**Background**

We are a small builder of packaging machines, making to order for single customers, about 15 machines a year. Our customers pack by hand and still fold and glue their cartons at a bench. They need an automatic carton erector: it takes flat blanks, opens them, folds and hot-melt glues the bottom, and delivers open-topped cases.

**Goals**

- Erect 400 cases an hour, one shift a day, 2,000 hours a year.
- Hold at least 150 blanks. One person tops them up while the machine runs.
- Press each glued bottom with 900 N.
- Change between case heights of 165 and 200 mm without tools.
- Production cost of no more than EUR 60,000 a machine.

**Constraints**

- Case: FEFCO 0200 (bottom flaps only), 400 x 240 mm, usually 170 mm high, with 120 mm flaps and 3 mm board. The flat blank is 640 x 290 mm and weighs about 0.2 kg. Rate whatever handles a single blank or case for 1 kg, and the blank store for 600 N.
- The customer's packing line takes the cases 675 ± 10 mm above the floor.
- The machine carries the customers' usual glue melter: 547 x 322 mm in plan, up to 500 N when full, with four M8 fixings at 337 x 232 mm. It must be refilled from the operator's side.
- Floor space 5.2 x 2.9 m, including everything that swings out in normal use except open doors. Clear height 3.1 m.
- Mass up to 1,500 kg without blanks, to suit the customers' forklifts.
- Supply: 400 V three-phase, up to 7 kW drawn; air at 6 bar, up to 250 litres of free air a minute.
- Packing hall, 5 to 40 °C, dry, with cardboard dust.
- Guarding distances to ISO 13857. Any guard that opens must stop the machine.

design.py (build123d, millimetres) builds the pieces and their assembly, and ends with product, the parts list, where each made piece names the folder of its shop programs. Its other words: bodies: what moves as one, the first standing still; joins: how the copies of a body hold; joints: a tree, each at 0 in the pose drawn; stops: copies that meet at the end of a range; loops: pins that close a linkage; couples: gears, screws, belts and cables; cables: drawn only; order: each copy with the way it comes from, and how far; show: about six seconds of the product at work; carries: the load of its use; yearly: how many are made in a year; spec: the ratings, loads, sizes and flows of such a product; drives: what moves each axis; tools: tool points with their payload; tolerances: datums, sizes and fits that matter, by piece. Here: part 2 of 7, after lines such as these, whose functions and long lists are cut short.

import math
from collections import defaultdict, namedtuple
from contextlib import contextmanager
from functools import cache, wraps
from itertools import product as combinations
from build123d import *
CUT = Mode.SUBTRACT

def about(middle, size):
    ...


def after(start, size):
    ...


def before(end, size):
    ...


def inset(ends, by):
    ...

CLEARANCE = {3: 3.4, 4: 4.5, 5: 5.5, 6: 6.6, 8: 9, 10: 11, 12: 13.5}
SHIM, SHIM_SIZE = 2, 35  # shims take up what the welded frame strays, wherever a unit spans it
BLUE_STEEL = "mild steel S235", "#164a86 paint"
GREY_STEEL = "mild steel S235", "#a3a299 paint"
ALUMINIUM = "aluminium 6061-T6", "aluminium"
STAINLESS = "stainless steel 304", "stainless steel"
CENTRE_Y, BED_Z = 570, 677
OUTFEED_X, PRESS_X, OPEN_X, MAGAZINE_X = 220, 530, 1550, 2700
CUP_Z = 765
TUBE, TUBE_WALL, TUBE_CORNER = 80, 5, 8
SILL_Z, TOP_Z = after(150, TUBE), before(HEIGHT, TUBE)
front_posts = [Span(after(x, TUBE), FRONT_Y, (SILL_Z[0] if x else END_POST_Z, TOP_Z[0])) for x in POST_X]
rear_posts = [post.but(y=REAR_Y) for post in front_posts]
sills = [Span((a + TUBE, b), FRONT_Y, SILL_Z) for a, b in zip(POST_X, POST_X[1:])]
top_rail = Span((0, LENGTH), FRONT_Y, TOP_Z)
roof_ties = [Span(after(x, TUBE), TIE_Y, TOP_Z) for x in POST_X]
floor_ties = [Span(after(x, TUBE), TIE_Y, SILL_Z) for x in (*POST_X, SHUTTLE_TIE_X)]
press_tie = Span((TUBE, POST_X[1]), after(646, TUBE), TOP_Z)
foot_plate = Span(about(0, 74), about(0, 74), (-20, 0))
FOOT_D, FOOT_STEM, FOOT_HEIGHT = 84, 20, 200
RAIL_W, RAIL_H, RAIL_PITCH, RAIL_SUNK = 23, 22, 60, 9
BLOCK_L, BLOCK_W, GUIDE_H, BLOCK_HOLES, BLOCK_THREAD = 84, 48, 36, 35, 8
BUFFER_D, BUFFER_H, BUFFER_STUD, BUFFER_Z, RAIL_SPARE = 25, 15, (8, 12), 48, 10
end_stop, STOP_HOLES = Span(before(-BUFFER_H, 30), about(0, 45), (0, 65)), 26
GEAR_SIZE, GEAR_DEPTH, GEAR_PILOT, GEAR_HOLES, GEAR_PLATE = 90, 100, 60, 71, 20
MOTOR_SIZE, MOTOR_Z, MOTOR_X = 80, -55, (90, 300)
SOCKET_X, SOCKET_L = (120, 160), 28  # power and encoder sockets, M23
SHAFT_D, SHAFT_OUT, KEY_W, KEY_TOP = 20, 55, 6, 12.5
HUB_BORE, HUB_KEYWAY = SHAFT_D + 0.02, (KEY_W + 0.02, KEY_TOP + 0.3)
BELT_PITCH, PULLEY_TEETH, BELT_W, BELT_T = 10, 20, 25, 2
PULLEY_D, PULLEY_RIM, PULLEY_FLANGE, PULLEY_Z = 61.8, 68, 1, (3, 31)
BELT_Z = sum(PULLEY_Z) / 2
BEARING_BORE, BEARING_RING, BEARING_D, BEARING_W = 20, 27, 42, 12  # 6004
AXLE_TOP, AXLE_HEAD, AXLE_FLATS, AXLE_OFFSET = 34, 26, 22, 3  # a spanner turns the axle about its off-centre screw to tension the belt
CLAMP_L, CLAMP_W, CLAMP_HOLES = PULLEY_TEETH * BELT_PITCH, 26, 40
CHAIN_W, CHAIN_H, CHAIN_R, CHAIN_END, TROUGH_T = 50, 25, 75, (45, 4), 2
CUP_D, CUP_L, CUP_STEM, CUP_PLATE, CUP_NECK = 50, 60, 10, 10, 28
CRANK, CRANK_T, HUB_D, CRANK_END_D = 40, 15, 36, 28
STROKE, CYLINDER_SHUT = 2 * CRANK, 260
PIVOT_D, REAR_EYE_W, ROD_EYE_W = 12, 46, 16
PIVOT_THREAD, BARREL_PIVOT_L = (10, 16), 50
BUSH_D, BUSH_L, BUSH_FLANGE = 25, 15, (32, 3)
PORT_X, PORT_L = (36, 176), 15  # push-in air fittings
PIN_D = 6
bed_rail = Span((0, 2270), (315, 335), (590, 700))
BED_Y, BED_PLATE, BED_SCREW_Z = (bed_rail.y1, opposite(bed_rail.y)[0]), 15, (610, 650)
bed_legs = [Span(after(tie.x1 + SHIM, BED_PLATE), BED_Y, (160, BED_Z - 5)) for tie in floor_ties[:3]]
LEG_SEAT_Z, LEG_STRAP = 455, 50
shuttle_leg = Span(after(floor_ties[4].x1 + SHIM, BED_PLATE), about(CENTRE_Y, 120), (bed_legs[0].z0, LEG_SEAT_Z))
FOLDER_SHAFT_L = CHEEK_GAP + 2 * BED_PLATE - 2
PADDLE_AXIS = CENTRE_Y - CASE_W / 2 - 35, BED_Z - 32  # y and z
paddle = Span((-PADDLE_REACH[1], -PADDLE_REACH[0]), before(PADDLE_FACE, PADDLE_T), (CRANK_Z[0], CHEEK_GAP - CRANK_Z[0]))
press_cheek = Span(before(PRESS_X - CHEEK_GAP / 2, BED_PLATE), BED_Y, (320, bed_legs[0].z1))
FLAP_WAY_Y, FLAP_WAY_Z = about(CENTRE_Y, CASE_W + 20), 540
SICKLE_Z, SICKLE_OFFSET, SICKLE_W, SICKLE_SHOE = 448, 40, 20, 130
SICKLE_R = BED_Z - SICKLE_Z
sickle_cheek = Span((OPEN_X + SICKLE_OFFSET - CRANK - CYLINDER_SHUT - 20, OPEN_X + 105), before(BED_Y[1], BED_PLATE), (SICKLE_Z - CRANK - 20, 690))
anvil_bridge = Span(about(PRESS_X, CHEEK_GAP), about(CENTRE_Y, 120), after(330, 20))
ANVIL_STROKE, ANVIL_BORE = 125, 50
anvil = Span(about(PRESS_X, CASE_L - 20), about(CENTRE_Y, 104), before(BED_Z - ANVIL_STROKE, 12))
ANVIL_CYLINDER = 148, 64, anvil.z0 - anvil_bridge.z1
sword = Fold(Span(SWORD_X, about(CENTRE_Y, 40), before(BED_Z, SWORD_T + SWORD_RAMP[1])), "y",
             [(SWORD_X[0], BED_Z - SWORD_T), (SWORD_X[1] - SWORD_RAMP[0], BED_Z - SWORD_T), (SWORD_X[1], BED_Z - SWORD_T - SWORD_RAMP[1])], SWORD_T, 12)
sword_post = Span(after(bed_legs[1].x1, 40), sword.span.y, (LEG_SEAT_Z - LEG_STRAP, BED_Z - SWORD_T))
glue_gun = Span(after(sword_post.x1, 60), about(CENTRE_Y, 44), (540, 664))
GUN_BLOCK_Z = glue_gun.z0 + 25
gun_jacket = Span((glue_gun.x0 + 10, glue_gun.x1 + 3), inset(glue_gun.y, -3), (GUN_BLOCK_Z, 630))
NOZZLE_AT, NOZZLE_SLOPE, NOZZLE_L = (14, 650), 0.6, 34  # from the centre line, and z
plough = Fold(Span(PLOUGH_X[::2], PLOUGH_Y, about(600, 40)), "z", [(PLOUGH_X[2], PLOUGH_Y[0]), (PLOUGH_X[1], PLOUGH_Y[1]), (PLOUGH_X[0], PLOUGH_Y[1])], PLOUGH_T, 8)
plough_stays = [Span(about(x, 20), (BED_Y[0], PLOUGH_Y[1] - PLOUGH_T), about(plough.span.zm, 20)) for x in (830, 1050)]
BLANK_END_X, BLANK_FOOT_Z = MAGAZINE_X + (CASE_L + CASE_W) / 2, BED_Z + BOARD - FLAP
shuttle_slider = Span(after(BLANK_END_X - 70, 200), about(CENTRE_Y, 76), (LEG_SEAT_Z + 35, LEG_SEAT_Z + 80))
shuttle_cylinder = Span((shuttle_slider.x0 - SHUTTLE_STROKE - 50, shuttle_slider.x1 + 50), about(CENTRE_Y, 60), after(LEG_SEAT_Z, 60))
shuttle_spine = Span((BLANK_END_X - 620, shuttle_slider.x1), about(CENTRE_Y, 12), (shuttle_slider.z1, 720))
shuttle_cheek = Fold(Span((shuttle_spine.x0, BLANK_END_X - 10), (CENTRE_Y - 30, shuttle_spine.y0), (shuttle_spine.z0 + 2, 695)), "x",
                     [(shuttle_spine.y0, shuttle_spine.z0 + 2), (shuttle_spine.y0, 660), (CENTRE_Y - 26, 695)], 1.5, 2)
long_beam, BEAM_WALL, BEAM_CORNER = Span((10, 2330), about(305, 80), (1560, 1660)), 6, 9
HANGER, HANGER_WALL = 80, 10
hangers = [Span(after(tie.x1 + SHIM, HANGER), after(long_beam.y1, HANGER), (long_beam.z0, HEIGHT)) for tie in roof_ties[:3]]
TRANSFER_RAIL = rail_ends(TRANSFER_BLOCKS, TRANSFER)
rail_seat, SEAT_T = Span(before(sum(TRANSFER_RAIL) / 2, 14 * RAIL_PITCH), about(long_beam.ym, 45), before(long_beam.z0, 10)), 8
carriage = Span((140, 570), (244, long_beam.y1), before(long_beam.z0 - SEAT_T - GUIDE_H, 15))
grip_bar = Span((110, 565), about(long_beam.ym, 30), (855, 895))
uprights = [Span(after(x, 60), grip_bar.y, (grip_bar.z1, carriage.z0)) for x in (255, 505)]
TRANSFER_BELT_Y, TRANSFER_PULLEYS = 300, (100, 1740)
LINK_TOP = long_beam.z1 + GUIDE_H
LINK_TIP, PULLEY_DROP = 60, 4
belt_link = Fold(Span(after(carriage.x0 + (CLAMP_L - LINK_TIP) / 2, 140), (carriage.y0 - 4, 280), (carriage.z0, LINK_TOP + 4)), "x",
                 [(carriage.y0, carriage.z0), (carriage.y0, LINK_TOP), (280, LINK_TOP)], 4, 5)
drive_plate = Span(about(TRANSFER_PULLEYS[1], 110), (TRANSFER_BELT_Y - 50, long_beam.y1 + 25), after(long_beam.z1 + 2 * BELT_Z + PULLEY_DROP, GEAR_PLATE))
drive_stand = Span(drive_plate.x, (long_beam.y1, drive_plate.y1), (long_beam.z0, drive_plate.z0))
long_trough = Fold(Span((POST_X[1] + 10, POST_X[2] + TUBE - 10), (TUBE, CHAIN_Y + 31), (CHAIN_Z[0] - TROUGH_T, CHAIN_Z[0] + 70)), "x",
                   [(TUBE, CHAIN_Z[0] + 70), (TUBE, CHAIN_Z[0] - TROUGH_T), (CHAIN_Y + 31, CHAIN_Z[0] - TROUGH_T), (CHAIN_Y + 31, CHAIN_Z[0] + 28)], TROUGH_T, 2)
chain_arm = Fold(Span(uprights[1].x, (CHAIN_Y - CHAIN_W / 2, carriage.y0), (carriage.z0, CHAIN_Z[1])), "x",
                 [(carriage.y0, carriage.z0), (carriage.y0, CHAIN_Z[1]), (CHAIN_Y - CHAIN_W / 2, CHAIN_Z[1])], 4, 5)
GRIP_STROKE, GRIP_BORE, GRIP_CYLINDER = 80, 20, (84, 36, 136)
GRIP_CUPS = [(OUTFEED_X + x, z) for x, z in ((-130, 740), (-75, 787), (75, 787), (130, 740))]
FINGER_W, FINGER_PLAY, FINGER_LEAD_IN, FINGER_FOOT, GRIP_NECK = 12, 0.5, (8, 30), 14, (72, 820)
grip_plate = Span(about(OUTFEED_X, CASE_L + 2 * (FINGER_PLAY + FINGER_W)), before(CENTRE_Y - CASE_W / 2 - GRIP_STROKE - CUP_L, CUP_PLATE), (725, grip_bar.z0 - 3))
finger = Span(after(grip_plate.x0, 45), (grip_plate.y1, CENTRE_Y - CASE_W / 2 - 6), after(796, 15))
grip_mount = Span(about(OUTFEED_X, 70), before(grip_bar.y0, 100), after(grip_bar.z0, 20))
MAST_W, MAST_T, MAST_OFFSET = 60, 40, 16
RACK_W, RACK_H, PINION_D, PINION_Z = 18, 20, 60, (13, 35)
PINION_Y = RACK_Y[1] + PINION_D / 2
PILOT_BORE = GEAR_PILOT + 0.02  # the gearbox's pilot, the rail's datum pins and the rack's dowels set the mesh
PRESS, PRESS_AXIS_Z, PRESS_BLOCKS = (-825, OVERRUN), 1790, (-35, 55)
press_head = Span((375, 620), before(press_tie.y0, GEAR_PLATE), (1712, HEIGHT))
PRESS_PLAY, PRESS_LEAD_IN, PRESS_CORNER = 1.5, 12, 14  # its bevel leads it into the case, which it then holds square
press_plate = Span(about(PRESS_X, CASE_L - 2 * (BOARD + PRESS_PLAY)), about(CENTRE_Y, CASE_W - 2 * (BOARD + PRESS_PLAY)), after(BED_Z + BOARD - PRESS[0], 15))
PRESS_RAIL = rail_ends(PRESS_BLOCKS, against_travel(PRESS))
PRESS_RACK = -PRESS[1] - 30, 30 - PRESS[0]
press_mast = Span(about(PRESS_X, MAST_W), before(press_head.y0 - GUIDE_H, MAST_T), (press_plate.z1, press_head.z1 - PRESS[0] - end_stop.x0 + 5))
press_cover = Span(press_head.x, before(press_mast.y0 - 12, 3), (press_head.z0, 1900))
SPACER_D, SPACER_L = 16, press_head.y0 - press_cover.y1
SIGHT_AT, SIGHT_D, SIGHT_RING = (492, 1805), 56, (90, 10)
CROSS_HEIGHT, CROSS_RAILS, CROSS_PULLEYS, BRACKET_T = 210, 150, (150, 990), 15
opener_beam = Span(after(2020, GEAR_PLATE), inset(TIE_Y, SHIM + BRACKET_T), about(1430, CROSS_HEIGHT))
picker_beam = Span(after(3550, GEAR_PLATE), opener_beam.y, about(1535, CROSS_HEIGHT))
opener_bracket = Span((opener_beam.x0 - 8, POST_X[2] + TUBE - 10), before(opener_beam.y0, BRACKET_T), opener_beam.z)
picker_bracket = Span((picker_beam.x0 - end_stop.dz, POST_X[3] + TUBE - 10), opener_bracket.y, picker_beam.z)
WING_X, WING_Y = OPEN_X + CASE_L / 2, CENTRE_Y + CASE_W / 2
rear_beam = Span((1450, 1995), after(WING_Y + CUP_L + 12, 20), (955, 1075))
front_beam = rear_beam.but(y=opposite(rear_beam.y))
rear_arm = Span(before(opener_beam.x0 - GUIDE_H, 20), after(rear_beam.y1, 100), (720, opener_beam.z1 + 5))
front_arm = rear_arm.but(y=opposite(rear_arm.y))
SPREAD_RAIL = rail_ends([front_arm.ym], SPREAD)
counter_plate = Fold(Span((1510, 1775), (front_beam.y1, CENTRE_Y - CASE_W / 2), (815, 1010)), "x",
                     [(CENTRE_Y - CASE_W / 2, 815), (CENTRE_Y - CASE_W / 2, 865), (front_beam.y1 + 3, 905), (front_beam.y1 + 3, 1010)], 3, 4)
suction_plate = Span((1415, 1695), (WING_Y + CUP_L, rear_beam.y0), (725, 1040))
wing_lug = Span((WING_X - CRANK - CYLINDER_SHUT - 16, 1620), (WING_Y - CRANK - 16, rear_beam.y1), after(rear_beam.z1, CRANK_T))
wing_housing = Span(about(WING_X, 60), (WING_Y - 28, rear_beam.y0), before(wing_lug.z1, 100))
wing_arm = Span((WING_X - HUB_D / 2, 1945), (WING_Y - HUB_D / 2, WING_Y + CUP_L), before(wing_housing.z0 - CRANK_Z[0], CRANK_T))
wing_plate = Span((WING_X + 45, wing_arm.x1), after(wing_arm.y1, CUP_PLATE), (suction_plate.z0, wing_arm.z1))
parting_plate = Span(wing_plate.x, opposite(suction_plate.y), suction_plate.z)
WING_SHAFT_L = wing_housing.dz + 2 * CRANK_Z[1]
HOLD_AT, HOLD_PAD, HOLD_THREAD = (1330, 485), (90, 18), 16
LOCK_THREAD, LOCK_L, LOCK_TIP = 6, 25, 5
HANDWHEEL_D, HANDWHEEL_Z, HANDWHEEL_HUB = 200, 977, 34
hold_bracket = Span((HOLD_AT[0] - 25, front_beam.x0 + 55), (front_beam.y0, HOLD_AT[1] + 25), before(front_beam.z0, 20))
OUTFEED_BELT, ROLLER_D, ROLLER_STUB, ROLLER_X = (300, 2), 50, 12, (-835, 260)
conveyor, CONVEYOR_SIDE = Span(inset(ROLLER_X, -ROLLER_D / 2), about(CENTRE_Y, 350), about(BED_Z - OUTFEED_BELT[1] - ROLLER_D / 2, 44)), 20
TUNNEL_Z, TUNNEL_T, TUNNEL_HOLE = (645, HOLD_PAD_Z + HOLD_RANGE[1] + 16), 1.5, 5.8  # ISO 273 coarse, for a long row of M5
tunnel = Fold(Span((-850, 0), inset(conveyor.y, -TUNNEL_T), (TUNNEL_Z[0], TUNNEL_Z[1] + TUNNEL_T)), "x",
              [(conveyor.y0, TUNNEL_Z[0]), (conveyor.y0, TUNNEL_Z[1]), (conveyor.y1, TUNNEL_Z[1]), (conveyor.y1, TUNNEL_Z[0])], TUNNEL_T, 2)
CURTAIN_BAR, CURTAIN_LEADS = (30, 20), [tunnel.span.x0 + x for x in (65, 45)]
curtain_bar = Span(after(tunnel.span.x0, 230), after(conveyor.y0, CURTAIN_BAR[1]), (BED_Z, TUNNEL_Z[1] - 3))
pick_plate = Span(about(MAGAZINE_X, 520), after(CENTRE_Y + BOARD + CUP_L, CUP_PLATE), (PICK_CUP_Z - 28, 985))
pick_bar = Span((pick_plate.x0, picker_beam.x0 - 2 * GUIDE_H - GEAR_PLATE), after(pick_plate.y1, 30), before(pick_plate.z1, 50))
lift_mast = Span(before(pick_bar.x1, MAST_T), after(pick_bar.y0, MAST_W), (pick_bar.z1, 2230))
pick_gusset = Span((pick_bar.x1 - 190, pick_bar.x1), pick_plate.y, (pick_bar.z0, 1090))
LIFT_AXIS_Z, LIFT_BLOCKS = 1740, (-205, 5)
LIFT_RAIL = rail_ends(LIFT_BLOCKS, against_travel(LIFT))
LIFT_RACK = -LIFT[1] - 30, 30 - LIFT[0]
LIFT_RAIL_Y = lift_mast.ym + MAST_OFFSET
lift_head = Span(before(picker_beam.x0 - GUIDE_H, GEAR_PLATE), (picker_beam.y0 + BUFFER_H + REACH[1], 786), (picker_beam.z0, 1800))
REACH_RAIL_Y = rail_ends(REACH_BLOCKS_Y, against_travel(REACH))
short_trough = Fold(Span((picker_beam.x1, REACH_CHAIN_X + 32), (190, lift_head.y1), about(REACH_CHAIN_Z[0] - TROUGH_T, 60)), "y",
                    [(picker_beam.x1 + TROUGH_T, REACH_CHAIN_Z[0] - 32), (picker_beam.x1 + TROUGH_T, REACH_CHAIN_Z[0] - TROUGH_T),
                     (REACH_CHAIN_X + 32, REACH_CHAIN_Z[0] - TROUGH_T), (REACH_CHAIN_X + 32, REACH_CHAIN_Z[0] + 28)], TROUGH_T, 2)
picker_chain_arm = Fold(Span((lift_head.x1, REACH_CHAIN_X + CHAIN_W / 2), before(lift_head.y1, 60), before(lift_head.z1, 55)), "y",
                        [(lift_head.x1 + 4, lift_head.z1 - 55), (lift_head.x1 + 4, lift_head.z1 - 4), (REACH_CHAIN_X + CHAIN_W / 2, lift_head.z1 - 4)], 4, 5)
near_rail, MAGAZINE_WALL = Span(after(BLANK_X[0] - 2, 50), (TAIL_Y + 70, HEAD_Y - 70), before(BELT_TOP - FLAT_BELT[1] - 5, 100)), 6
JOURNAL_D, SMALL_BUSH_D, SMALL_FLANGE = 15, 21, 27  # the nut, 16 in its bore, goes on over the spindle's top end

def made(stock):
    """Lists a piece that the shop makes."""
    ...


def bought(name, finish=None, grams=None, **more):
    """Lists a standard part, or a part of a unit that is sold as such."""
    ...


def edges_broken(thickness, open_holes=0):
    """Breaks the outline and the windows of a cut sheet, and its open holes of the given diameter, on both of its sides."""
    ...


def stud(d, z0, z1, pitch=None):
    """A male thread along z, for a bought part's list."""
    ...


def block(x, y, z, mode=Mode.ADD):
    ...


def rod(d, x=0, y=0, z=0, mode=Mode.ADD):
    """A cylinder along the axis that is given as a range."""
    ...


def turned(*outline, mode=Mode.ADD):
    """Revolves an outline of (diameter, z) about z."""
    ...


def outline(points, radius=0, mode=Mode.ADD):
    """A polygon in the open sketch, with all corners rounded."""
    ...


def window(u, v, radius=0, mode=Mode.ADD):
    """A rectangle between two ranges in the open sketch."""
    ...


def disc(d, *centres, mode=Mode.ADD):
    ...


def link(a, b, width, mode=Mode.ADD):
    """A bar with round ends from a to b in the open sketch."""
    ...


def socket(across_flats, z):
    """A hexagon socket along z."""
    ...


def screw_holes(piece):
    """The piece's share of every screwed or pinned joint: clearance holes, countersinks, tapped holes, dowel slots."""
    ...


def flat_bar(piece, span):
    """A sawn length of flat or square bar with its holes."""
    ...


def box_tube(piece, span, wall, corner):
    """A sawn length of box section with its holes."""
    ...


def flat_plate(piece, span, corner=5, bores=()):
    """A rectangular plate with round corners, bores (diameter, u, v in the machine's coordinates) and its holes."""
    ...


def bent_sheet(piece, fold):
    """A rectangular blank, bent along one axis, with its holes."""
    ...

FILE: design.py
@bought("slotted shim 35 x 35 x 2, laminated to peel in steps of 0.05", "stainless steel", 15)
def make_shim():
    with BuildPart() as part:
        with BuildSketch():
            RectangleRounded(SHIM_SIZE, SHIM_SIZE, 3)
            link((0, 0), (0, -SHIM_SIZE), CLEARANCE[10], CUT)
        extrude(amount=SHIM)
    return part.part


def spacer_tube(d, bore, length):
    with BuildPart() as part:
        turned((bore, 0), (d, 0), (d, length), (bore, length))
    return part.part


# ---- Frame
def frame_tube(piece, span):
    return box_tube(piece, span, TUBE_WALL, TUBE_CORNER)


@made(BLUE_STEEL)
def make_front_end_post():
    return frame_tube("Front end post", front_posts[0])


@made(BLUE_STEEL)
def make_front_shelf_post():
    return frame_tube("Front shelf post", front_posts[1])


@made(BLUE_STEEL)
def make_front_middle_post():
    return frame_tube("Front middle post", front_posts[2])


@made(BLUE_STEEL)
def make_front_inlet_post():
    return frame_tube("Front inlet post", front_posts[3])


@made(BLUE_STEEL)
def make_rear_end_post():
    return frame_tube("Rear end post", rear_posts[0])


@made(BLUE_STEEL)
def make_rear_door_post():
    return frame_tube("Rear door post", rear_posts[1])


@made(BLUE_STEEL)
def make_rear_middle_post():
    return frame_tube("Rear middle post", rear_posts[2])


@made(BLUE_STEEL)
def make_rear_inlet_post():
    return frame_tube("Rear inlet post", rear_posts[3])


@made(BLUE_STEEL)
def make_left_sill():
    return frame_tube("Left sill", sills[0])


@made(BLUE_STEEL)
def make_middle_sill():
    return frame_tube("Middle sill", sills[1])


@made(BLUE_STEEL)
def make_right_sill():
    return frame_tube("Right sill", sills[2])


@made(BLUE_STEEL)
def make_front_top_rail():
    return frame_tube("Front top rail", top_rail)


@made(BLUE_STEEL)
def make_rear_top_rail():
    return frame_tube("Rear top rail", top_rail)


@made(BLUE_STEEL)
def make_roof_tie():
    return frame_tube("Roof tie", roof_ties[0])


@made(BLUE_STEEL)
def make_pendant_tie():
    return frame_tube("Pendant tie", roof_ties[3])


@made(BLUE_STEEL)
def make_floor_tie():
    return frame_tube("Floor tie", floor_ties[0])


@made(BLUE_STEEL)
def make_press_tie():
    return frame_tube("Press tie", press_tie)


@made(BLUE_STEEL)
def make_foot_plate():
    return flat_plate("Foot plate", foot_plate)


@bought("levelling foot M20 x 200, pad 84", "stainless steel", 650, threads=[stud(FOOT_STEM, 40, FOOT_HEIGHT)])
def make_levelling_foot():
    with BuildPart() as part:
        turned((0, 0), (FOOT_D, 0), (FOOT_D, 6), (FOOT_D - 14, 14), (32, 22), (FOOT_STEM, 26), (FOOT_STEM, FOOT_HEIGHT), (0, FOOT_HEIGHT))
        with BuildSketch(Plane.XY.offset(26)):
            RegularPolygon(11, 6, major_radius=False)
        extrude(amount=14)
    return part.part


def plug(width, height, wall, corner):
    with BuildPart() as part:
        with BuildSketch():
            RectangleRounded(width, height, corner)
        extrude(amount=3)
        with BuildSketch():
            RectangleRounded(width - 2 * wall, height - 2 * wall, corner - wall)
            Rectangle(width - 2 * wall - 8, height - 2 * wall - 8, mode=CUT)
        extrude(amount=-18)
    return part.part


@bought("ribbed tube plug 80 x 80 x 5", "#164a86 plastic", 45, material="HDPE")
def make_tube_plug():
    return plug(TUBE, TUBE, TUBE_WALL, TUBE_CORNER)


# ---- Rail guides
def rail_section(play=0.0):
    half = RAIL_W / 2 + play
    side = [(half, 0), (half, 7), (half - 3, 10), (half - 3, 14 - play), (half, 17 - play), (half, RAIL_H + play)]
    return side + [(-y, z) for y, z in side[::-1]]


def profile_rail(piece, length):
    with BuildPart() as part:
        with BuildSketch(Plane.YZ):
            outline(rail_section())
        extrude(amount=length / 2, both=True)
        screw_holes(piece)
    return part.part


GUIDE = "profile rail guide size 25 with sealed ball blocks"


@bought(GUIDE, "steel", 450)
def make_rail_block():
    with BuildPart() as part:
        with BuildSketch(Plane.YZ):
            window(about(0, BLOCK_W), (5.5, GUIDE_H))
            outline(rail_section(0.05), mode=CUT)
        extrude(amount=BLOCK_L / 2, both=True)
        for x in ((-BLOCK_L / 2, -29), (29, BLOCK_L / 2)):
            block(x, about(0, BLOCK_W), before(GUIDE_H, 1.5), CUT)
        screw_holes("Rail block")
    return part.part


@bought("polyurethane buffer 25 x 15 on a steel foot with stud M8 x 12, 20 J", "black plastic", 25, threads=[stud(BUFFER_STUD[0], 0, -BUFFER_STUD[1])])
def make_buffer():
    d, length = BUFFER_STUD
    with BuildPart() as part:
        turned((0, -length), (d - 1, -length), (d, 0.5 - length), (d, 0), (BUFFER_D, 0), (BUFFER_D, BUFFER_H - 1), (BUFFER_D - 2, BUFFER_H), (0, BUFFER_H))
    return part.part


@made(ALUMINIUM)
def make_end_stop():
    return flat_bar("End stop", end_stop)


# ---- Servo gearmotor
SERVO = "servo gearmotor 400 V 0.75 kW 2.4 Nm 3000 rpm with brake, absolute encoder and right-angle planetary gearbox 10:1"


@bought(SERVO, "aluminium", 3300)
def make_gearbox():
    with BuildPart() as part:
        block(about(0, GEAR_SIZE), about(0, GEAR_SIZE), (-GEAR_DEPTH, 0))
        chamfer(part.edges().filter_by(Axis.Z), 4)
        rod(GEAR_PILOT, z=(0, 3))
        rod(MOTOR_SIZE - 6, (GEAR_SIZE / 2, MOTOR_X[0]), 0, MOTOR_Z)
        block(before(MOTOR_X[0], 14), about(0, MOTOR_SIZE), about(MOTOR_Z, MOTOR_SIZE))
        rod(SHAFT_D + 0.1, z=(-40, 3), mode=CUT)
        rod(40.1, z=(-30.1, -9.9), mode=CUT)
        screw_holes("Gearbox")
    return part.part


@bought(SERVO, "steel", 350)
def make_gearbox_shaft():
    with BuildPart() as part:
        turned((0, -39), (SHAFT_D, -39), (SHAFT_D, -30), (40, -30), (40, -10), (SHAFT_D, -10), (SHAFT_D, SHAFT_OUT - 1), (SHAFT_D - 2, SHAFT_OUT), (0, SHAFT_OUT))
        block((0, KEY_TOP), about(0, KEY_W), before(SHAFT_OUT - 3, 26))
    return part.part


@bought(SERVO, "black paint", 3400)
def make_servo_motor():
    with BuildPart() as part:
        block(MOTOR_X, about(0, MOTOR_SIZE), about(MOTOR_Z, MOTOR_SIZE))
        chamfer(part.edges().filter_by(Axis.X), 9)
        chamfer(part.faces().sort_by(Axis.X)[-1].edges(), 3)
        for x in SOCKET_X:
            rod(26, x, after(MOTOR_SIZE / 2, SOCKET_L), MOTOR_Z)
    return part.part


# ---- Belts and pulleys
def toothed_wheel():
    """The teeth of a pulley between its two flanges."""
    z0, z1 = inset(PULLEY_Z, PULLEY_FLANGE)
    with BuildSketch(Plane.XY.offset(z0), mode=Mode.PRIVATE) as teeth:
        Circle(PULLEY_D / 2)
        with PolarLocations(PULLEY_D / 2, PULLEY_TEETH):
            Rectangle(4.8, 5.4, mode=CUT)
    extrude(teeth.sketch, z1 - z0)
    rod(PULLEY_RIM, z=before(z0, PULLEY_FLANGE))
    rod(PULLEY_RIM, z=after(z1, PULLEY_FLANGE))


@bought("timing pulley AT10, 20 teeth, 25 wide, flanged, bore 20 with keyway", "aluminium", 190)
def make_timing_pulley():
    with BuildPart() as part:
        toothed_wheel()
        rod(HUB_BORE, z=PULLEY_Z, mode=CUT)
        block((0, HUB_KEYWAY[1]), about(0, HUB_KEYWAY[0]), PULLEY_Z, CUT)
        screw_holes("Timing pulley")
    return part.part


SET_SCREWS = {"Set screw": 16, "Short set screw": 6}


def set_screw(length):
    with BuildPart() as part:
        turned((0, -length), (4.8, -length), (6, 0.6 - length), (6, 0), (0, 0))
        socket(3, (-min(3.9, length / 2), 0))
    return part.part


@bought("ISO4026 M6x16")
def make_set_screw():
    return set_screw(SET_SCREWS["Set screw"])


@bought("ISO4026 M6x6")
def make_short_set_screw():
    return set_screw(SET_SCREWS["Short set screw"])


def belt_loop(centres, wheel_d, thickness, width):
    """A closed belt round two equal wheels, the first at the origin and the second along x."""
    with BuildPart() as part:
        with BuildSketch():
            link((0, 0), (centres, 0), wheel_d + 2 * thickness)
            link((0, 0), (centres, 0), wheel_d, CUT)
        extrude(amount=width / 2, both=True)
    return part.part


@bought("clamp for AT10 belt, 25 wide, 200 long: ten teeth for each end", "aluminium", 380)
def make_belt_clamp():
    with BuildPart() as part:
        block(about(0, CLAMP_L), after(-8, CLAMP_W), (PULLEY_Z[0], GUIDE_H))
        block(about(0, CLAMP_L), about(0, BELT_T + 0.04), about(BELT_Z, BELT_W + 0.4), CUT)
        screw_holes("Belt clamp")
    return part.part


@bought("BEARING 6004")
def make_bearing_inner_ring():
    with BuildPart() as part:
        turned((BEARING_BORE, 0), (BEARING_RING, 0), (BEARING_RING, BEARING_W), (BEARING_BORE, BEARING_W))
    return part.part


@bought("BEARING 6004")
def make_bearing_outer_ring():
    with BuildPart() as part:
        turned((BEARING_RING + 0.1, 0), (BEARING_D, 0), (BEARING_D, BEARING_W), (BEARING_RING + 0.1, BEARING_W))
    return part.part


def seated_bore(z0, z1):
    """Down the bore of a wheel that has a 6004 in each end and a shoulder between them."""
    seat, shoulder = BEARING_D - 0.02, BEARING_D - 5
    return [(seat + 1, z1), (seat, z1 - 0.5), (seat, z1 - BEARING_W), (shoulder, z1 - BEARING_W),
            (shoulder, z0 + BEARING_W), (seat, z0 + BEARING_W), (seat, z0 + 0.5), (seat + 1, z0)]


@bought("idler pulley AT10, 20 teeth, 25 wide, flanged, bored for two bearings 6004", "aluminium", 110)
def make_idler():
    with BuildPart() as part:
        toothed_wheel()
        turned((0, PULLEY_Z[1]), *seated_bore(*PULLEY_Z), (0, PULLEY_Z[0]), mode=CUT)
    return part.part


IDLER_AXLE_OUTLINE = [(BEARING_BORE - 1, 0), (BEARING_BORE + 0.01, 0.5), (BEARING_BORE + 0.01, PULLEY_Z[1]), (AXLE_HEAD, PULLEY_Z[1]),
                      (AXLE_HEAD, AXLE_TOP - 0.3), (AXLE_HEAD - 0.6, AXLE_TOP)]


@made(STAINLESS)
def make_idler_axle():
    with BuildPart() as part:
        turned((0, 0), *IDLER_AXLE_OUTLINE, (0, AXLE_TOP))
        for x in (before(-AXLE_FLATS / 2, 5), after(AXLE_FLATS / 2, 5)):
            block(x, about(0, AXLE_HEAD), (PULLEY_Z[1], AXLE_TOP), CUT)
        screw_holes("Idler axle")
    return part.part


@bought("DIN 988 support washer 20 x 26 x 3", "steel", 5)
def make_support_washer():
    return spacer_tube(AXLE_HEAD, BEARING_BORE + 0.1, PULLEY_Z[0])


@bought("end bracket with strain relief for an energy chain 50 x 25, radius 75", "black plastic", 25, material="PA6-GF30")
def make_chain_end():
    length, floor_t = CHAIN_END
    with BuildPart() as part:
        block(about(0, length), about(0, CHAIN_W), (0, CHAIN_H))
        block(about(0, length), about(0, CHAIN_W - 5), (floor_t, CHAIN_H), CUT)
        screw_holes("Chain end")
    return part.part


# ---- Suction cups, cylinders and cranks
CUP = "bellows suction cup 50, polyurethane, on a hollow stem M10 with push-in tee 6"


@bought(CUP, "aluminium", 30, threads=[stud(CUP_STEM, 0, -CUP_PLATE)])
def make_cup_stem():
    with BuildPart() as part:
        turned((4, -22), (8, -22), (8, -CUP_PLATE), (CUP_STEM, -CUP_PLATE), (CUP_STEM, 0), (22, 0), (22, 8), (16, 8), (16, CUP_NECK), (4, CUP_NECK))
    return part.part


@bought(CUP, "#24303a plastic", 25, material="TPU")
def make_suction_cup():
    with BuildPart() as part:
        turned((4, CUP_NECK), (28, CUP_NECK), (46, 38), (30, 47), (CUP_D, CUP_L - 1), (CUP_D, CUP_L), (CUP_D - 4, CUP_L), (24, 48), (4, 48))
    return part.part


def barrel(bore, rod_d):
    """A round cylinder along x, with its swivel eye at the origin."""
    outside, nose = bore + 5, CYLINDER_SHUT - 50
    with BuildPart() as part:
        rod(outside, (22, nose - 20))
        rod(rod_d + 12, before(nose, 20))
        rod(24, z=about(0, REAR_EYE_W))
        block((0, 22), about(0, 18), about(0, 20))
        for x in PORT_X:
            rod(12, x, 0, (0, bore / 2 + PORT_L))
        rod(bore, after(60, STROKE + 20), mode=CUT)
        rod(rod_d + 0.1, (60, nose), mode=CUT)
        rod(PIVOT_D + 0.05, z=about(0, REAR_EYE_W), mode=CUT)
    return part.part


def piston_rod(bore, rod_d):
    """Piston, rod and rod eye, drawn in, in the barrel's coordinates."""
    with BuildPart() as part:
        rod(bore - 0.1, after(60, 20))
        rod(rod_d, (80, CYLINDER_SHUT - 13))
        rod(rod_d + 4, (CYLINDER_SHUT - 48, CYLINDER_SHUT - 38))
        rod(30, CYLINDER_SHUT, 0, about(0, ROD_EYE_W - 0.2))
        rod(PIVOT_D + 0.05, CYLINDER_SHUT, 0, about(0, ROD_EYE_W), CUT)
    return part.part


LARGE_CYLINDER = "air cylinder 40 x 80 with swivel eye, rod eye, cushions and two position switches 24 V"
SMALL_CYLINDER = "air cylinder 25 x 80 with swivel eye, rod eye, cushions and two position switches 24 V"
CYLINDERS = {"Large": (40, 14), "Small": (25, 10)}


@bought(LARGE_CYLINDER, "aluminium", 800)
def make_large_barrel():
    return barrel(*CYLINDERS["Large"])


@bought(LARGE_CYLINDER, "chrome", 350)
def make_large_rod():
    return piston_rod(*CYLINDERS["Large"])


@bought(SMALL_CYLINDER, "aluminium", 330)
def make_small_barrel():
    return barrel(*CYLINDERS["Small"])


@bought(SMALL_CYLINDER, "chrome", 190)
def make_small_rod():
    return piston_rod(*CYLINDERS["Small"])


def shoulder_screw(shoulder):
    """ISO 7379, standing on z = 0 with its thread below."""
    d, length = PIVOT_THREAD
    with BuildPart() as part:
        turned((0, -length), (d - 1, -length), (d, 0.5 - length), (d, 0), (PIVOT_D, 0), (PIVOT_D, shoulder), (18, shoulder), (18, shoulder + 9), (0, shoulder + 9))
        socket(6, before(shoulder + 9, 5))
    return part.part


@bought("ISO 7379 shoulder screw 12 x 16, M10", "blackened steel", 40, threads=[stud(PIVOT_THREAD[0], 0, -PIVOT_THREAD[1])])
def make_rod_pivot():
    return shoulder_screw(ROD_EYE_W)


@bought("ISO 7379 shoulder screw 12 x 50, M10", "blackened steel", 70, threads=[stud(PIVOT_THREAD[0], 0, -PIVOT_THREAD[1])])
def make_barrel_pivot():
    return shoulder_screw(BARREL_PIVOT_L)


def bush(shaft, seat, flange):
    bore, outside = shaft + 0.05, seat + 0.04
    with BuildPart() as part:
        turned((bore, -BUSH_L), (seat - 1, -BUSH_L), (outside, 0.5 - BUSH_L), (outside, 0), (flange, 0), (flange, BUSH_FLANGE[1]), (bore, BUSH_FLANGE[1]))
    return part.part


@bought("flanged sintered bronze bush 20 x 25 x 18", "bronze", 28, material="sintered bronze")
def make_bush():
    return bush(SHAFT_D, BUSH_D, BUSH_FLANGE[0])


@bought("flanged sintered bronze bush 15 x 21 x 18", "bronze", 25, material="sintered bronze")
def make_small_bush():
    return bush(JOURNAL_D, SMALL_BUSH_D, SMALL_FLANGE)


@bought("ISO 8752 spring pin 6 x 36", "blackened steel", 6)
def make_spring_pin():
    with BuildPart() as part:
        turned((3.6, -HUB_D / 2 + 0.5), (PIN_D, -HUB_D / 2 + 0.5), (PIN_D, HUB_D / 2 - 0.5), (3.6, HUB_D / 2 - 0.5))
    return part.part


COLLAR_OUTLINE = [(HUB_D - 1, 0), (HUB_D, 0.5), (HUB_D, CRANK_T - 0.5), (HUB_D - 1, CRANK_T)]
COLLAR_BORE = [(SHAFT_D + 1, CRANK_T), (HUB_BORE, CRANK_T - 0.5), (HUB_BORE, 0)]


@made(STAINLESS)
def make_collar():
    with BuildPart() as part:
        turned(*COLLAR_OUTLINE, *COLLAR_BORE)
        screw_holes("Collar")
    return part.part


@made(ALUMINIUM)
def make_crank():
    with BuildPart() as part:
        with BuildSketch():
            disc(HUB_D, (0, 0))
            link((0, 0), (-CRANK, -CRANK), CRANK_END_D)
            disc(HUB_BORE, (0, 0), mode=CUT)
        extrude(amount=CRANK_T)
        screw_holes("Crank")
    return part.part


# ---- Bed
@made(ALUMINIUM)
def make_front_bed_rail():
    return flat_bar("Front bed rail", bed_rail)


@made(ALUMINIUM)
def make_rear_bed_rail():
    return flat_bar("Rear bed rail", bed_rail)


@made(ALUMINIUM)
@edges_broken(BED_PLATE)
def make_bed_leg():
    leg = bed_legs[0]
    with BuildPart() as part:
        with BuildSketch(leg.face("x")):
            window(leg.y, leg.z, 3)
            window(inset(leg.y, LEG_STRAP), (LEG_SEAT_Z, leg.z1 + 50), 25, CUT)
            window(inset(leg.y, LEG_STRAP), (SILL_Z[1] + 10, LEG_SEAT_Z - LEG_STRAP - 10), 25, CUT)
        extrude(amount=leg.dx / 2, both=True)
        screw_holes("Bed leg")
    return part.part


@made(ALUMINIUM)
def make_shuttle_leg():
    return flat_bar("Shuttle leg", shuttle_leg)


# ---- Outfeed
CONVEYOR = "belt conveyor 300 x 1145 on a stand, with drum motor 24 V 20 W, 0.3 m/s"


@bought(CONVEYOR, "aluminium", 10500)
def make_conveyor_frame():
    frame, stand_x = conveyor, about(ROLLER_X[0] + 100, 40)
    with BuildPart() as part:
        with Locations(frame.origin):
            for y in (after(frame.y0, CONVEYOR_SIDE), before(frame.y1, CONVEYOR_SIDE)):
                block(frame.x, y, frame.z)
                block(stand_x, y, (8, frame.z0))
                rod(60, sum(stand_x) / 2, sum(y) / 2, (0, 8))
            block(stand_x, frame.y, SILL_Z)
            block(inset(ROLLER_X, ROLLER_D / 2 + 3), inset(frame.y, CONVEYOR_SIDE), before(BED_Z - OUTFEED_BELT[1], 6))  # the bed that the belt slides on
            for x in ROLLER_X:
                rod(ROLLER_STUB + 0.1, x, frame.y, frame.zm, CUT)
        screw_holes("Conveyor frame")
    return part.part


def roller():
    with BuildPart() as part:
        rod(ROLLER_D, z=about(0, conveyor.dy - 2 * CONVEYOR_SIDE - 1))
        rod(ROLLER_STUB, z=about(0, conveyor.dy))
    return part.part


@bought(CONVEYOR, "stainless steel", 2200)
def make_drum_motor():
    return roller()


@bought(CONVEYOR, "stainless steel", 900)
def make_conveyor_roller():
    return roller()


@bought(CONVEYOR, "#33352f plastic", 1500, material="PVC")
def make_conveyor_belt():
    return belt_loop(ROLLER_X[1] - ROLLER_X[0], ROLLER_D, OUTFEED_BELT[1], OUTFEED_BELT[0])


@bought("spacer tube 16 x 9 x 60, aluminium", "aluminium", 22)
def make_conveyor_spacer():
    return spacer_tube(SPACER_D, CLEARANCE[8], conveyor.y0 - BED_Y[0])


@made(STAINLESS)
@edges_broken(TUNNEL_T)
def make_tunnel():
    return bent_sheet("Tunnel", tunnel)


@bought("bar of a safety light curtain 24 V, 245 high, resolution 30, with a muting arm for goods on their way out", "#e2c018 paint", 400)
def make_curtain_bar():
    bar = curtain_bar
    with BuildPart() as part:
        with Locations(bar.origin):
            block(after(bar.x0, CURTAIN_BAR[0]), bar.y, bar.z)
            block(bar.x, bar.y, about(bar.zm, 20))
            block(about(bar.x0 + CURTAIN_BAR[0] / 2, 12), before(bar.y1, 1), inset(bar.z, 5), CUT)
            for x in (bar.x1 - 115, bar.x1 - 15):
                rod(10, x, before(bar.y1, 1), bar.zm, CUT)
        screw_holes("Curtain bar")
    return part.part


# ---- Folders
@made(ALUMINIUM)
@edges_broken(BED_PLATE)
def make_press_cheek():
    cheek = press_cheek
    with BuildPart() as part:
        with BuildSketch(cheek.face("x")):
            window(cheek.y, cheek.z, 3)
            window(FLAP_WAY_Y, (FLAP_WAY_Z, cheek.z1 + 50), 15, CUT)
            window(inset(cheek.y, 70), (anvil_bridge.z1 + 30, FLAP_WAY_Z - 40), 25, CUT)
            disc(BUSH_D, PADDLE_AXIS, (2 * CENTRE_Y - PADDLE_AXIS[0], PADDLE_AXIS[1]), mode=CUT)
        extrude(amount=cheek.dx / 2, both=True)
        screw_holes("Press cheek")
    return part.part


@made(ALUMINIUM)
@edges_broken(BED_PLATE)
def make_sickle_cheek():
    cheek = sickle_cheek
    left = 2 * OPEN_X - cheek.x1
    with BuildPart() as part:
        with BuildSketch(cheek.face("y")):
            outline([(cheek.x0, cheek.z0), (cheek.x1, cheek.z0), (cheek.x1, cheek.z1), (left, cheek.z1), (left, cheek.z0 + 70), (cheek.x0, cheek.z0 + 40)], 12)
            disc(BUSH_D, *[(x, SICKLE_Z) for x in about(OPEN_X, 2 * SICKLE_OFFSET)], mode=CUT)
        extrude(amount=cheek.dy / 2, both=True)
        screw_holes("Sickle cheek")
    return part.part


def round_bar(piece, d, length):
    """A sawn length of bright bar along z, from 0."""
    with BuildPart() as part:
        rod(d, z=(0, length))
        screw_holes(piece)
    return part.part


@made(STAINLESS)
def make_folder_shaft():
    return round_bar("Folder shaft", SHAFT_D, FOLDER_SHAFT_L)


@made(ALUMINIUM)
def make_paddle_arm():
    with BuildPart() as part:
        with BuildSketch():
            disc(HUB_D, (0, 0))
            link((0, 0), (CRANK, -CRANK), CRANK_END_D)
            outline([(0, -4), (0, 12), (paddle.x1 + 5, paddle.y0), (paddle.x0, paddle.y0), (paddle.x0, -4)], 2)
            disc(HUB_BORE, (0, 0), mode=CUT)
        extrude(amount=CRANK_T)
        screw_holes("Paddle arm")
    return part.part


@made(STAINLESS)
def make_paddle():
    return flat_plate("Paddle", paddle)


@made(ALUMINIUM)
def make_sickle():
    tip = SICKLE_R - SICKLE_W / 2, 0
    heel = tip[0], -SICKLE_SHOE
    with BuildPart() as part:
        with BuildSketch():
            link(tip, heel, SICKLE_W)
            link((0, 0), heel, SICKLE_W - 4)
            disc(HUB_D, (0, 0))
            disc(HUB_BORE, (0, 0), mode=CUT)
        extrude(amount=CRANK_T)
        screw_holes("Sickle")
    return part.part


# ---- Anvil, sword, ploughs and glue gun
def guided_body(piece, size, bore, stroke):
    """A guided cylinder along z, standing on z = 0; size is taken over the yoke, run in."""
    width, depth, height = size
    with BuildPart() as part:
        block(about(0, width), about(0, depth), (0, height - 14))
        chamfer(part.edges().filter_by(Axis.Z), 3)
        rod(bore, z=after(12, stroke + 12), mode=CUT)
        rod(0.4 * bore + 0.1, z=(12, height), mode=CUT)
        for x in about(0, 0.72 * width):
            rod(0.5 * bore + 0.06, x, 0, (4, height), CUT)
        screw_holes(piece)
    return part.part


def guided_yoke(piece, size, bore):
    """Yoke, guide rods and piston, in the body's coordinates."""
    width, depth, height = size
    with BuildPart() as part:
        block(about(0, width - 2), about(0, depth - 4), before(height, 12))
        rod(bore - 0.1, z=after(12, 12))
        rod(0.4 * bore, z=(24, height - 12))
        for x in about(0, 0.72 * width):
            rod(0.5 * bore, x, 0, (6, height - 12))
        screw_holes(piece)
    return part.part


ANVIL_UNIT = "guided air cylinder 50 x 125 with pilot check valve and two position switches 24 V"


@bought(ANVIL_UNIT, "aluminium", 3600)
def make_anvil_cylinder():
    return guided_body("Anvil cylinder", ANVIL_CYLINDER, ANVIL_BORE, ANVIL_STROKE)


@bought(ANVIL_UNIT, "steel", 2300)
def make_anvil_yoke():
    return guided_yoke("Anvil yoke", ANVIL_CYLINDER, ANVIL_BORE)


@made(ALUMINIUM)
def make_anvil_bridge():
    return flat_bar("Anvil bridge", anvil_bridge)


@made(ALUMINIUM)
def make_anvil():
    return flat_plate("Anvil", anvil, 10)


@made(STAINLESS)
def make_sword():
    return bent_sheet("Sword", sword)


@made(ALUMINIUM)
def make_sword_post():
    return flat_bar("Sword post", sword_post)


@made(STAINLESS)
def make_plough():
    return bent_sheet("Plough", plough)


@made(ALUMINIUM)
def make_plough_stay():
    return flat_bar("Plough stay", plough_stays[0])


@bought("hot-melt gun 230 V 200 W, opened by air and shut by a spring, with two angled nozzles, solenoid 24 V, thermostat and insulated mount", "aluminium", 1400)
def make_glue_gun():
    gun = glue_gun
    with BuildPart() as part:
        with Locations(gun.origin):
            block(after(gun.x0, 10), gun.y, gun.z)
            block(gun.x, gun.y, (GUN_BLOCK_Z, gun.z1))
            rod(30, gun.xm + 12, gun.ym, after(gun.z0 - 10, 35))
            for side in (-1, 1):  # the nozzles spray down and outward, onto the long flaps
                with Locations(pointing((gun.xm + 8, gun.ym + NOZZLE_AT[0] * side, NOZZLE_AT[1]), Vector(0, side, -NOZZLE_SLOPE))):
                    rod(20, z=(0, NOZZLE_L - 10))
                    rod(7, z=before(NOZZLE_L, 10))
        screw_holes("Glue gun")
    return part.part


@bought("clip-on insulating jacket for the hot-melt gun, to 250 C", "#3c4044 plastic", 50, material="PPS-GF40")
def make_gun_jacket():
    with BuildPart() as part:
        Box(*gun_jacket.size)
        fillet(part.edges().filter_by(Axis.Z).group_by(Axis.X)[-1], 3)
        with Locations(gun_jacket.origin):
            block(glue_gun.x, glue_gun.y, glue_gun.z, CUT)
    return part.part


# ---- Shuttle
RODLESS = "guided rodless air cylinder 32 x 1030 with shock absorbers and two position switches 24 V"


def rodless_section(play=0.0):
    (y0, y1), (z0, z1) = shuttle_cylinder.y, shuttle_cylinder.z
    side = [(y0 - play, z0), (y0 - play, z1 - 20 + play), (y0 + 5 - play, z1 - 15), (y0 - play, z1 - 10 - play), (y0 - play, z1 + play)]
    return side + [(2 * CENTRE_Y - y, z) for y, z in side[::-1]]


@bought(RODLESS, "aluminium", 8200)
def make_shuttle_cylinder():
    body = shuttle_cylinder
    with BuildPart() as part:
        with BuildSketch(body.face("x")):
            outline(rodless_section())
        extrude(amount=body.dx / 2, both=True)
        with Locations(body.origin):
            for x in (after(body.x0, 50), before(body.x1, 50)):
                block(x, about(CENTRE_Y, 64), after(body.z0, 72))
            for leg in (bed_legs[2], shuttle_leg):
                block(about(leg.xm, 30), about(CENTRE_Y, 116), after(body.z0, 10))
        screw_holes("Shuttle cylinder")
    return part.part


@bought(RODLESS, "steel", 1100)
def make_shuttle_slider():
    with BuildPart() as part:
        with BuildSketch(shuttle_slider.face("x")):
            window(shuttle_slider.y, shuttle_slider.z, 3)
            outline(rodless_section(0.05), mode=CUT)
        extrude(amount=shuttle_slider.dx / 2, both=True)
        screw_holes("Shuttle slider")
    return part.part


@made(ALUMINIUM)
def make_shuttle_spine():
    spine = shuttle_spine
    with BuildPart() as part:
        with BuildSketch(spine.face("y")):
            outline([(spine.x0, spine.z0), (spine.x1, spine.z0), (spine.x1, BLANK_FOOT_Z), (BLANK_END_X + 35, BLANK_FOOT_Z), (BLANK_END_X + 25, spine.z1),
                     (BLANK_END_X + 8, spine.z1), (BLANK_END_X, spine.z1 - 40), (BLANK_END_X, BLANK_FOOT_Z), (spine.x0, BLANK_FOOT_Z)], 2)
        extrude(amount=spine.dy / 2, both=True)
        screw_holes("Shuttle spine")
    return part.part


@made(STAINLESS)
def make_shuttle_cheek():
    return bent_sheet("Shuttle cheek", shuttle_cheek)


# ---- Transfer
@made(GREY_STEEL)
def make_long_beam():
    return box_tube("Long beam", long_beam, BEAM_WALL, BEAM_CORNER)


@made(GREY_STEEL)
def make_rail_seat():
    seat = rail_seat
    with BuildPart() as part:
        Box(*seat.size)
        with Locations(seat.origin):
            block(seat.x, (seat.y0, seat.ym + RAIL_W / 2), (seat.z0, seat.z1 - SEAT_T), CUT)
        screw_holes("Rail seat")
    return part.part


@bought("ribbed tube plug 100 x 80 x 6", "black plastic", 55, material="HDPE")
def make_beam_plug():
    return plug(long_beam.dz, long_beam.dy, BEAM_WALL, BEAM_CORNER)


@made(ALUMINIUM)
def make_hanger():
    span = hangers[0]
    with BuildPart() as part:
        with BuildSketch(span.face("z")):
            window(span.x, after(span.y0, HANGER_WALL))
            window(after(span.x0, HANGER_WALL), span.y)
        extrude(amount=span.dz / 2, both=True)
        screw_holes("Hanger")
    return part.part

@bought(GUIDE, "steel", 5300)
def make_transfer_rail():
    return profile_rail("Transfer rail", TRANSFER_RAIL[1] - TRANSFER_RAIL[0])


@bought("timing belt AT10 x 25, 3480 long, steel cords, ends joined in the clamp", "#3a3a36 plastic", 550, material="TPU")
def make_transfer_belt():
    return belt_loop(TRANSFER_PULLEYS[1] - TRANSFER_PULLEYS[0], PULLEY_D, BELT_T, BELT_W)


@made(ALUMINIUM)
def make_carriage():
    return flat_plate("Carriage", carriage)


@made(ALUMINIUM)
def make_upright():
    return flat_bar("Upright", uprights[0])


@made(ALUMINIUM)
def make_grip_bar():
    return flat_bar("Grip bar", grip_bar)


@made(STAINLESS)
def make_belt_link():
    span = belt_link.span
    with BuildPart() as part:
        add(bent_sheet("Belt link", belt_link))
        with BuildSketch(span.face("y")):  # it narrows to the belt clamp
            outline([(span.x0 + LINK_TIP, span.z1), (span.x0 + LINK_TIP, LINK_TOP - 25), (span.x1, carriage.z1 + 10), (span.x1, span.z1)])
        extrude(amount=span.dy, both=True, mode=CUT)
    return part.part


@made(ALUMINIUM)
def make_drive_plate():
    return flat_plate("Drive plate", drive_plate, bores=[(GEAR_PILOT + 0.5, TRANSFER_PULLEYS[1], TRANSFER_BELT_Y)])


@made(ALUMINIUM)
def make_drive_stand():
    return flat_bar("Drive stand", drive_stand)


@made(STAINLESS)
def make_long_trough():
    return bent_sheet("Long trough", long_trough)


@made(STAINLESS)
def make_chain_arm():
    return bent_sheet("Chain arm", chain_arm)


GRIP_UNIT = "guided air cylinder 20 x 80 with two position switches 24 V"


@bought(GRIP_UNIT, "aluminium", 790)
def make_grip_cylinder():
    return guided_body("Grip cylinder", GRIP_CYLINDER, GRIP_BORE, GRIP_STROKE)


@bought(GRIP_UNIT, "steel", 450)
def make_grip_yoke():
    return guided_yoke("Grip yoke", GRIP_CYLINDER, GRIP_BORE)


@made(ALUMINIUM)
def make_grip_mount():
    return flat_bar("Grip mount", grip_mount)


@made(ALUMINIUM)
def make_grip_plate():
    plate, neck, shoulder = grip_plate, about(grip_plate.xm, GRIP_NECK[0]), GRIP_NECK[1]
    half = [(GRIP_CUPS[0][0] - 20, plate.z0), (plate.x0, finger.z0 - 12), (plate.x0, shoulder), (neck[0], shoulder), (neck[0], plate.z1)]
    with BuildPart() as part:
        with BuildSketch(plate.face("y")):
            outline(half + [(2 * plate.xm - x, z) for x, z in half[::-1]], 5)
        extrude(amount=plate.dy / 2, both=True)
        screw_holes("Grip plate")
    return part.part


@made(ALUMINIUM)
def make_finger():
    inner, (flare, lead) = finger.x0 + FINGER_W, FINGER_LEAD_IN
    with BuildPart() as part:
        with BuildSketch(finger.face("z")):
            outline([(finger.x0, finger.y0), (finger.x1, finger.y0), (finger.x1, finger.y0 + FINGER_FOOT), (inner, finger.y0 + 3 * FINGER_FOOT),
                     (inner, finger.y1 - lead), (inner - flare, finger.y1), (finger.x0, finger.y1)], 1.5)
        extrude(amount=finger.dz / 2, both=True)
        screw_holes("Finger")
    return part.part


# ---- Masts and press
RACK_SET = "rack and pinion set, module 2, 30 teeth, hardened"


def rack(piece, ends):
    """Drawn to its pitch line."""
    with BuildPart() as part:
        Box(ends[1] - ends[0], RACK_W, RACK_H)
        screw_holes(piece)
    return part.part


@bought(RACK_SET, "blackened steel", 430)
def make_pinion():
    with BuildPart() as part:
        rod(PINION_D - 0.1, z=PINION_Z)
        chamfer(part.edges().filter_by(GeomType.CIRCLE), 1)
        rod(HUB_BORE, z=PINION_Z, mode=CUT)
        block((0, HUB_KEYWAY[1]), about(0, HUB_KEYWAY[0]), PINION_Z, CUT)
        screw_holes("Pinion")
    return part.part


@bought(RACK_SET, "blackened steel", 2400)
def make_press_rack():
    return rack("Press rack", PRESS_RACK)


@bought(GUIDE, "steel", 3260)
def make_press_rail():
    return profile_rail("Press rail", PRESS_RAIL[1] - PRESS_RAIL[0])


@made(ALUMINIUM)
def make_press_mast():
    return flat_bar("Press mast", press_mast)


@made(ALUMINIUM)
def make_press_head():
    return flat_plate("Press head", press_head, bores=[(PILOT_BORE, PRESS_X + MAST_OFFSET - PINION_Y, PRESS_AXIS_Z)])


@made(ALUMINIUM)
def make_press_plate():
    with BuildPart() as part:
        with BuildSketch(press_plate.face("z")):
            window(press_plate.x, press_plate.y, PRESS_CORNER)
        extrude(amount=press_plate.dz / 2, both=True)
        chamfer(part.edges().group_by(Axis.Z)[0], PRESS_LEAD_IN)
        screw_holes("Press plate")
    return part.part


@made(STAINLESS)
@edges_broken(press_cover.dy)
def make_press_cover():
    return flat_plate("Press cover", press_cover, bores=[(SIGHT_D, *SIGHT_AT)])


@made(ALUMINIUM)
def make_cover_spacer():
    return round_bar("Cover spacer", SPACER_D, SPACER_L)


@made(ALUMINIUM)
def make_sight_ring():
    with BuildPart() as part:
        rod(SIGHT_RING[0], z=(0, SIGHT_RING[1]))
        rod(SIGHT_D, z=(0, SIGHT_RING[1]), mode=CUT)
        screw_holes("Sight ring")
    return part.part


# ---- Cross axes
@made(ALUMINIUM)
def make_opener_beam():
    return flat_plate("Opener beam", opener_beam, 2, [(GEAR_PILOT + 0.5, CROSS_PULLEYS[1], opener_beam.zm)])


@made(ALUMINIUM)
def make_picker_beam():
    return flat_plate("Picker beam", picker_beam, 2, [(GEAR_PILOT + 0.5, CROSS_PULLEYS[1], picker_beam.zm)])


@made(ALUMINIUM)
def make_opener_bracket():
    return flat_plate("Opener bracket", opener_bracket)


@made(ALUMINIUM)
def make_picker_bracket():
    return flat_plate("Picker bracket", picker_bracket)


@bought("timing belt AT10 x 25, 1880 long, steel cords, ends joined in the clamp", "#d6d2b8 plastic", 300, material="TPU")
def make_cross_belt():
    return belt_loop(CROSS_PULLEYS[1] - CROSS_PULLEYS[0], PULLEY_D, BELT_T, BELT_W)


@bought(GUIDE, "steel", 820)
def make_spread_rail():
    return profile_rail("Spread rail", SPREAD_RAIL[1] - SPREAD_RAIL[0])


@bought(GUIDE, "steel", 2200)
def make_reach_rail():
    return profile_rail("Reach rail", REACH_RAIL_Y[1] - REACH_RAIL_Y[0])


# ---- Opener
@made(ALUMINIUM)
def make_front_arm():
    return flat_bar("Front arm", front_arm)


@made(ALUMINIUM)
def make_rear_arm():
    return flat_bar("Rear arm", rear_arm)


@made(ALUMINIUM)
def make_front_beam():
    return flat_bar("Front beam", front_beam)


@made(ALUMINIUM)
def make_rear_beam():
    return flat_bar("Rear beam", rear_beam)


@made(STAINLESS)
def make_counter_plate():
    return bent_sheet("Counter plate", counter_plate)


@made(ALUMINIUM)
def make_parting_plate():
    plate = parting_plate
    with BuildPart() as part:
        with BuildSketch(plate.face("y")):
            window(plate.x, plate.z, 6)
            window(inset(plate.x, 25), (CUP_Z + 35, front_beam.z0 - 10), 15, CUT)
        extrude(amount=plate.dy / 2, both=True)
        screw_holes("Parting plate")
    return part.part


@made(ALUMINIUM)
def make_suction_plate():
    plate = suction_plate
    with BuildPart() as part:
        with BuildSketch(plate.face("y")):
            outline([(plate.x0, plate.z0), (plate.x1, plate.z0), (plate.x1, plate.z1), (plate.x1 - 110, plate.z1), (plate.x1 - 110, CUP_Z + 70), (plate.x0, CUP_Z + 30)], 10)
        extrude(amount=plate.dy / 2, both=True)
        screw_holes("Suction plate")
    return part.part


@made(ALUMINIUM)
def make_wing_lug():
    lug = wing_lug
    with BuildPart() as part:
        with BuildSketch(lug.face("z")):
            outline([(lug.x0, lug.y0), (lug.x0 + 32, lug.y0), (lug.x1, rear_beam.y0 - 5), (lug.x1, lug.y1), (lug.x0, lug.y1)], 6)
        extrude(amount=lug.dz / 2, both=True)
        screw_holes("Wing lug")
    return part.part


@made(ALUMINIUM)
def make_wing_housing():
    with BuildPart() as part:
        Box(*wing_housing.size)
        with Locations(wing_housing.origin):
            rod(BUSH_D, WING_X, WING_Y, wing_housing.z, CUT)
        screw_holes("Wing housing")
    return part.part


@made(STAINLESS)
def make_wing_shaft():
    return round_bar("Wing shaft", SHAFT_D, WING_SHAFT_L)


@made(ALUMINIUM)
def make_wing_arm():
    arm = wing_arm
    with BuildPart() as part:
        with BuildSketch(arm.face("z")):
            disc(HUB_D, (WING_X, WING_Y))
            link((WING_X, WING_Y), (wing_plate.x0 + 4, arm.y1 - 16), CRANK_END_D)
            window((wing_plate.x0, arm.x1), before(arm.y1, 32), 4)
            disc(HUB_BORE, (WING_X, WING_Y), mode=CUT)
        extrude(amount=arm.dz / 2, both=True)
        screw_holes("Wing arm")
    return part.part


@made(ALUMINIUM)
def make_wing_plate():
    with BuildPart() as part:
        with BuildSketch(wing_plate.face("y")):
            window(wing_plate.x, wing_plate.z, 6)
            window(inset(wing_plate.x, 25), (CUP_Z + 35, wing_arm.z0 - 25), 15, CUT)
        extrude(amount=wing_plate.dy / 2, both=True)
        screw_holes("Wing plate")
    return part.part


@made(ALUMINIUM)
def make_hold_bracket():
    bracket = hold_bracket
    with BuildPart() as part:
        with BuildSketch(bracket.face("z")):
            outline([(bracket.x0, bracket.y1), (bracket.x0, bracket.y1 - 50), (front_beam.x0 - 20, bracket.y0), (bracket.x1, bracket.y0),
                     (bracket.x1, front_beam.y1), (bracket.x0 + 50, bracket.y1)], 6)
        extrude(amount=bracket.dz / 2, both=True)
        screw_holes("Hold bracket")
    return part.part


HOLD_SPINDLE_L = 150


@bought(f"ROD M{HOLD_THREAD}x{HOLD_SPINDLE_L}", "stainless steel")
def make_hold_spindle():
    with BuildPart() as part:
        rod(HOLD_THREAD, z=(-HOLD_SPINDLE_L, 0))
        chamfer(part.edges().filter_by(GeomType.CIRCLE), 0.6)
    return part.part


HOLD_PAD_OUTLINE = [(HOLD_PAD[0] - 20, 0), (HOLD_PAD[0], 8), (HOLD_PAD[0], HOLD_PAD[1] - 1), (HOLD_PAD[0] - 2, HOLD_PAD[1])]


@made(ALUMINIUM)
def make_hold_pad():
    with BuildPart() as part:
        turned((0, 0), *HOLD_PAD_OUTLINE, (0, HOLD_PAD[1]))
        screw_holes("Hold pad")
    return part.part


@bought("knurled knob 25 with stud M6 x 25 and brass tip", "blackened steel", 30, threads=[stud(LOCK_THREAD, LOCK_L, LOCK_TIP)])
def make_lock_knob():
    with BuildPart() as part:
        turned((0, 0), (4, 0), (4, LOCK_TIP), (LOCK_THREAD, LOCK_TIP), (LOCK_THREAD, LOCK_L), (12, LOCK_L), (12, LOCK_L + 8), (25, LOCK_L + 10), (25, LOCK_L + 17), (0, LOCK_L + 18))
    return part.part


@bought("spoked handwheel DIN 950, 200, aluminium, threaded M16", "black paint", 620, material="aluminium A356")
def make_handwheel():
    with BuildPart() as part:
        rod(38, z=(0, HANDWHEEL_HUB))
        with Locations((0, 0, 24)):
            Torus(HANDWHEEL_D / 2 - 11, 11)
        with BuildSketch(Plane.XY.offset(19)):
            with PolarLocations(50, 3, 30):
                Rectangle(76, 16)
        extrude(amount=9)
        screw_holes("Handwheel")
    return part.part


# ---- Picker
@made(ALUMINIUM)
def make_lift_head():
    return flat_plate("Lift head", lift_head, bores=[(PILOT_BORE, LIFT_RAIL_Y - PINION_Y, LIFT_AXIS_Z)])


@made(STAINLESS)
def make_short_trough():
    return bent_sheet("Short trough", short_trough)


@made(STAINLESS)
def make_picker_chain_arm():
    return bent_sheet("Picker chain arm", picker_chain_arm)


@made(ALUMINIUM)
def make_lift_mast():
    return flat_bar("Lift mast", lift_mast)


@bought(GUIDE, "steel", 2280)
def make_lift_rail():
    return profile_rail("Lift rail", LIFT_RAIL[1] - LIFT_RAIL[0])


@bought(RACK_SET, "blackened steel", 1270)
def make_lift_rack():
    return rack("Lift rack", LIFT_RACK)


@made(ALUMINIUM)
def make_pick_bar():
    return flat_bar("Pick bar", pick_bar)


@made(ALUMINIUM)
def make_pick_gusset():
    gusset = pick_gusset
    with BuildPart() as part:
        with BuildSketch(gusset.face("y")):
            outline([(gusset.x0, gusset.z0), (gusset.x1, gusset.z0), (gusset.x1, gusset.z1), (lift_mast.x0, gusset.z1), (gusset.x0, pick_bar.z1)], 4)
        extrude(amount=gusset.dy / 2, both=True)
        screw_holes("Pick gusset")
    return part.part


@made(ALUMINIUM)
def make_pick_plate():
    return flat_plate("Pick plate", pick_plate, 8)


# ---- Magazine rails
def magazine_section():
    """The rail's extruded section about its middle: outline, and the hollow."""
    w, h, groove = near_rail.dx / 2, near_rail.dz / 2, -30
    side = [(w, -h), (w, groove - 4), (w - 2, groove - 3), (w - 2, groove + 3), (w, groove + 4), (w, h)]
    hollow = [(x * (w - MAGAZINE_WALL), z * (h - MAGAZINE_WALL)) for x, z in ((1, -1), (1, 1), (-1, 1), (-1, -1))]
    return side + [(-x, z) for x, z in side[::-1]], hollow
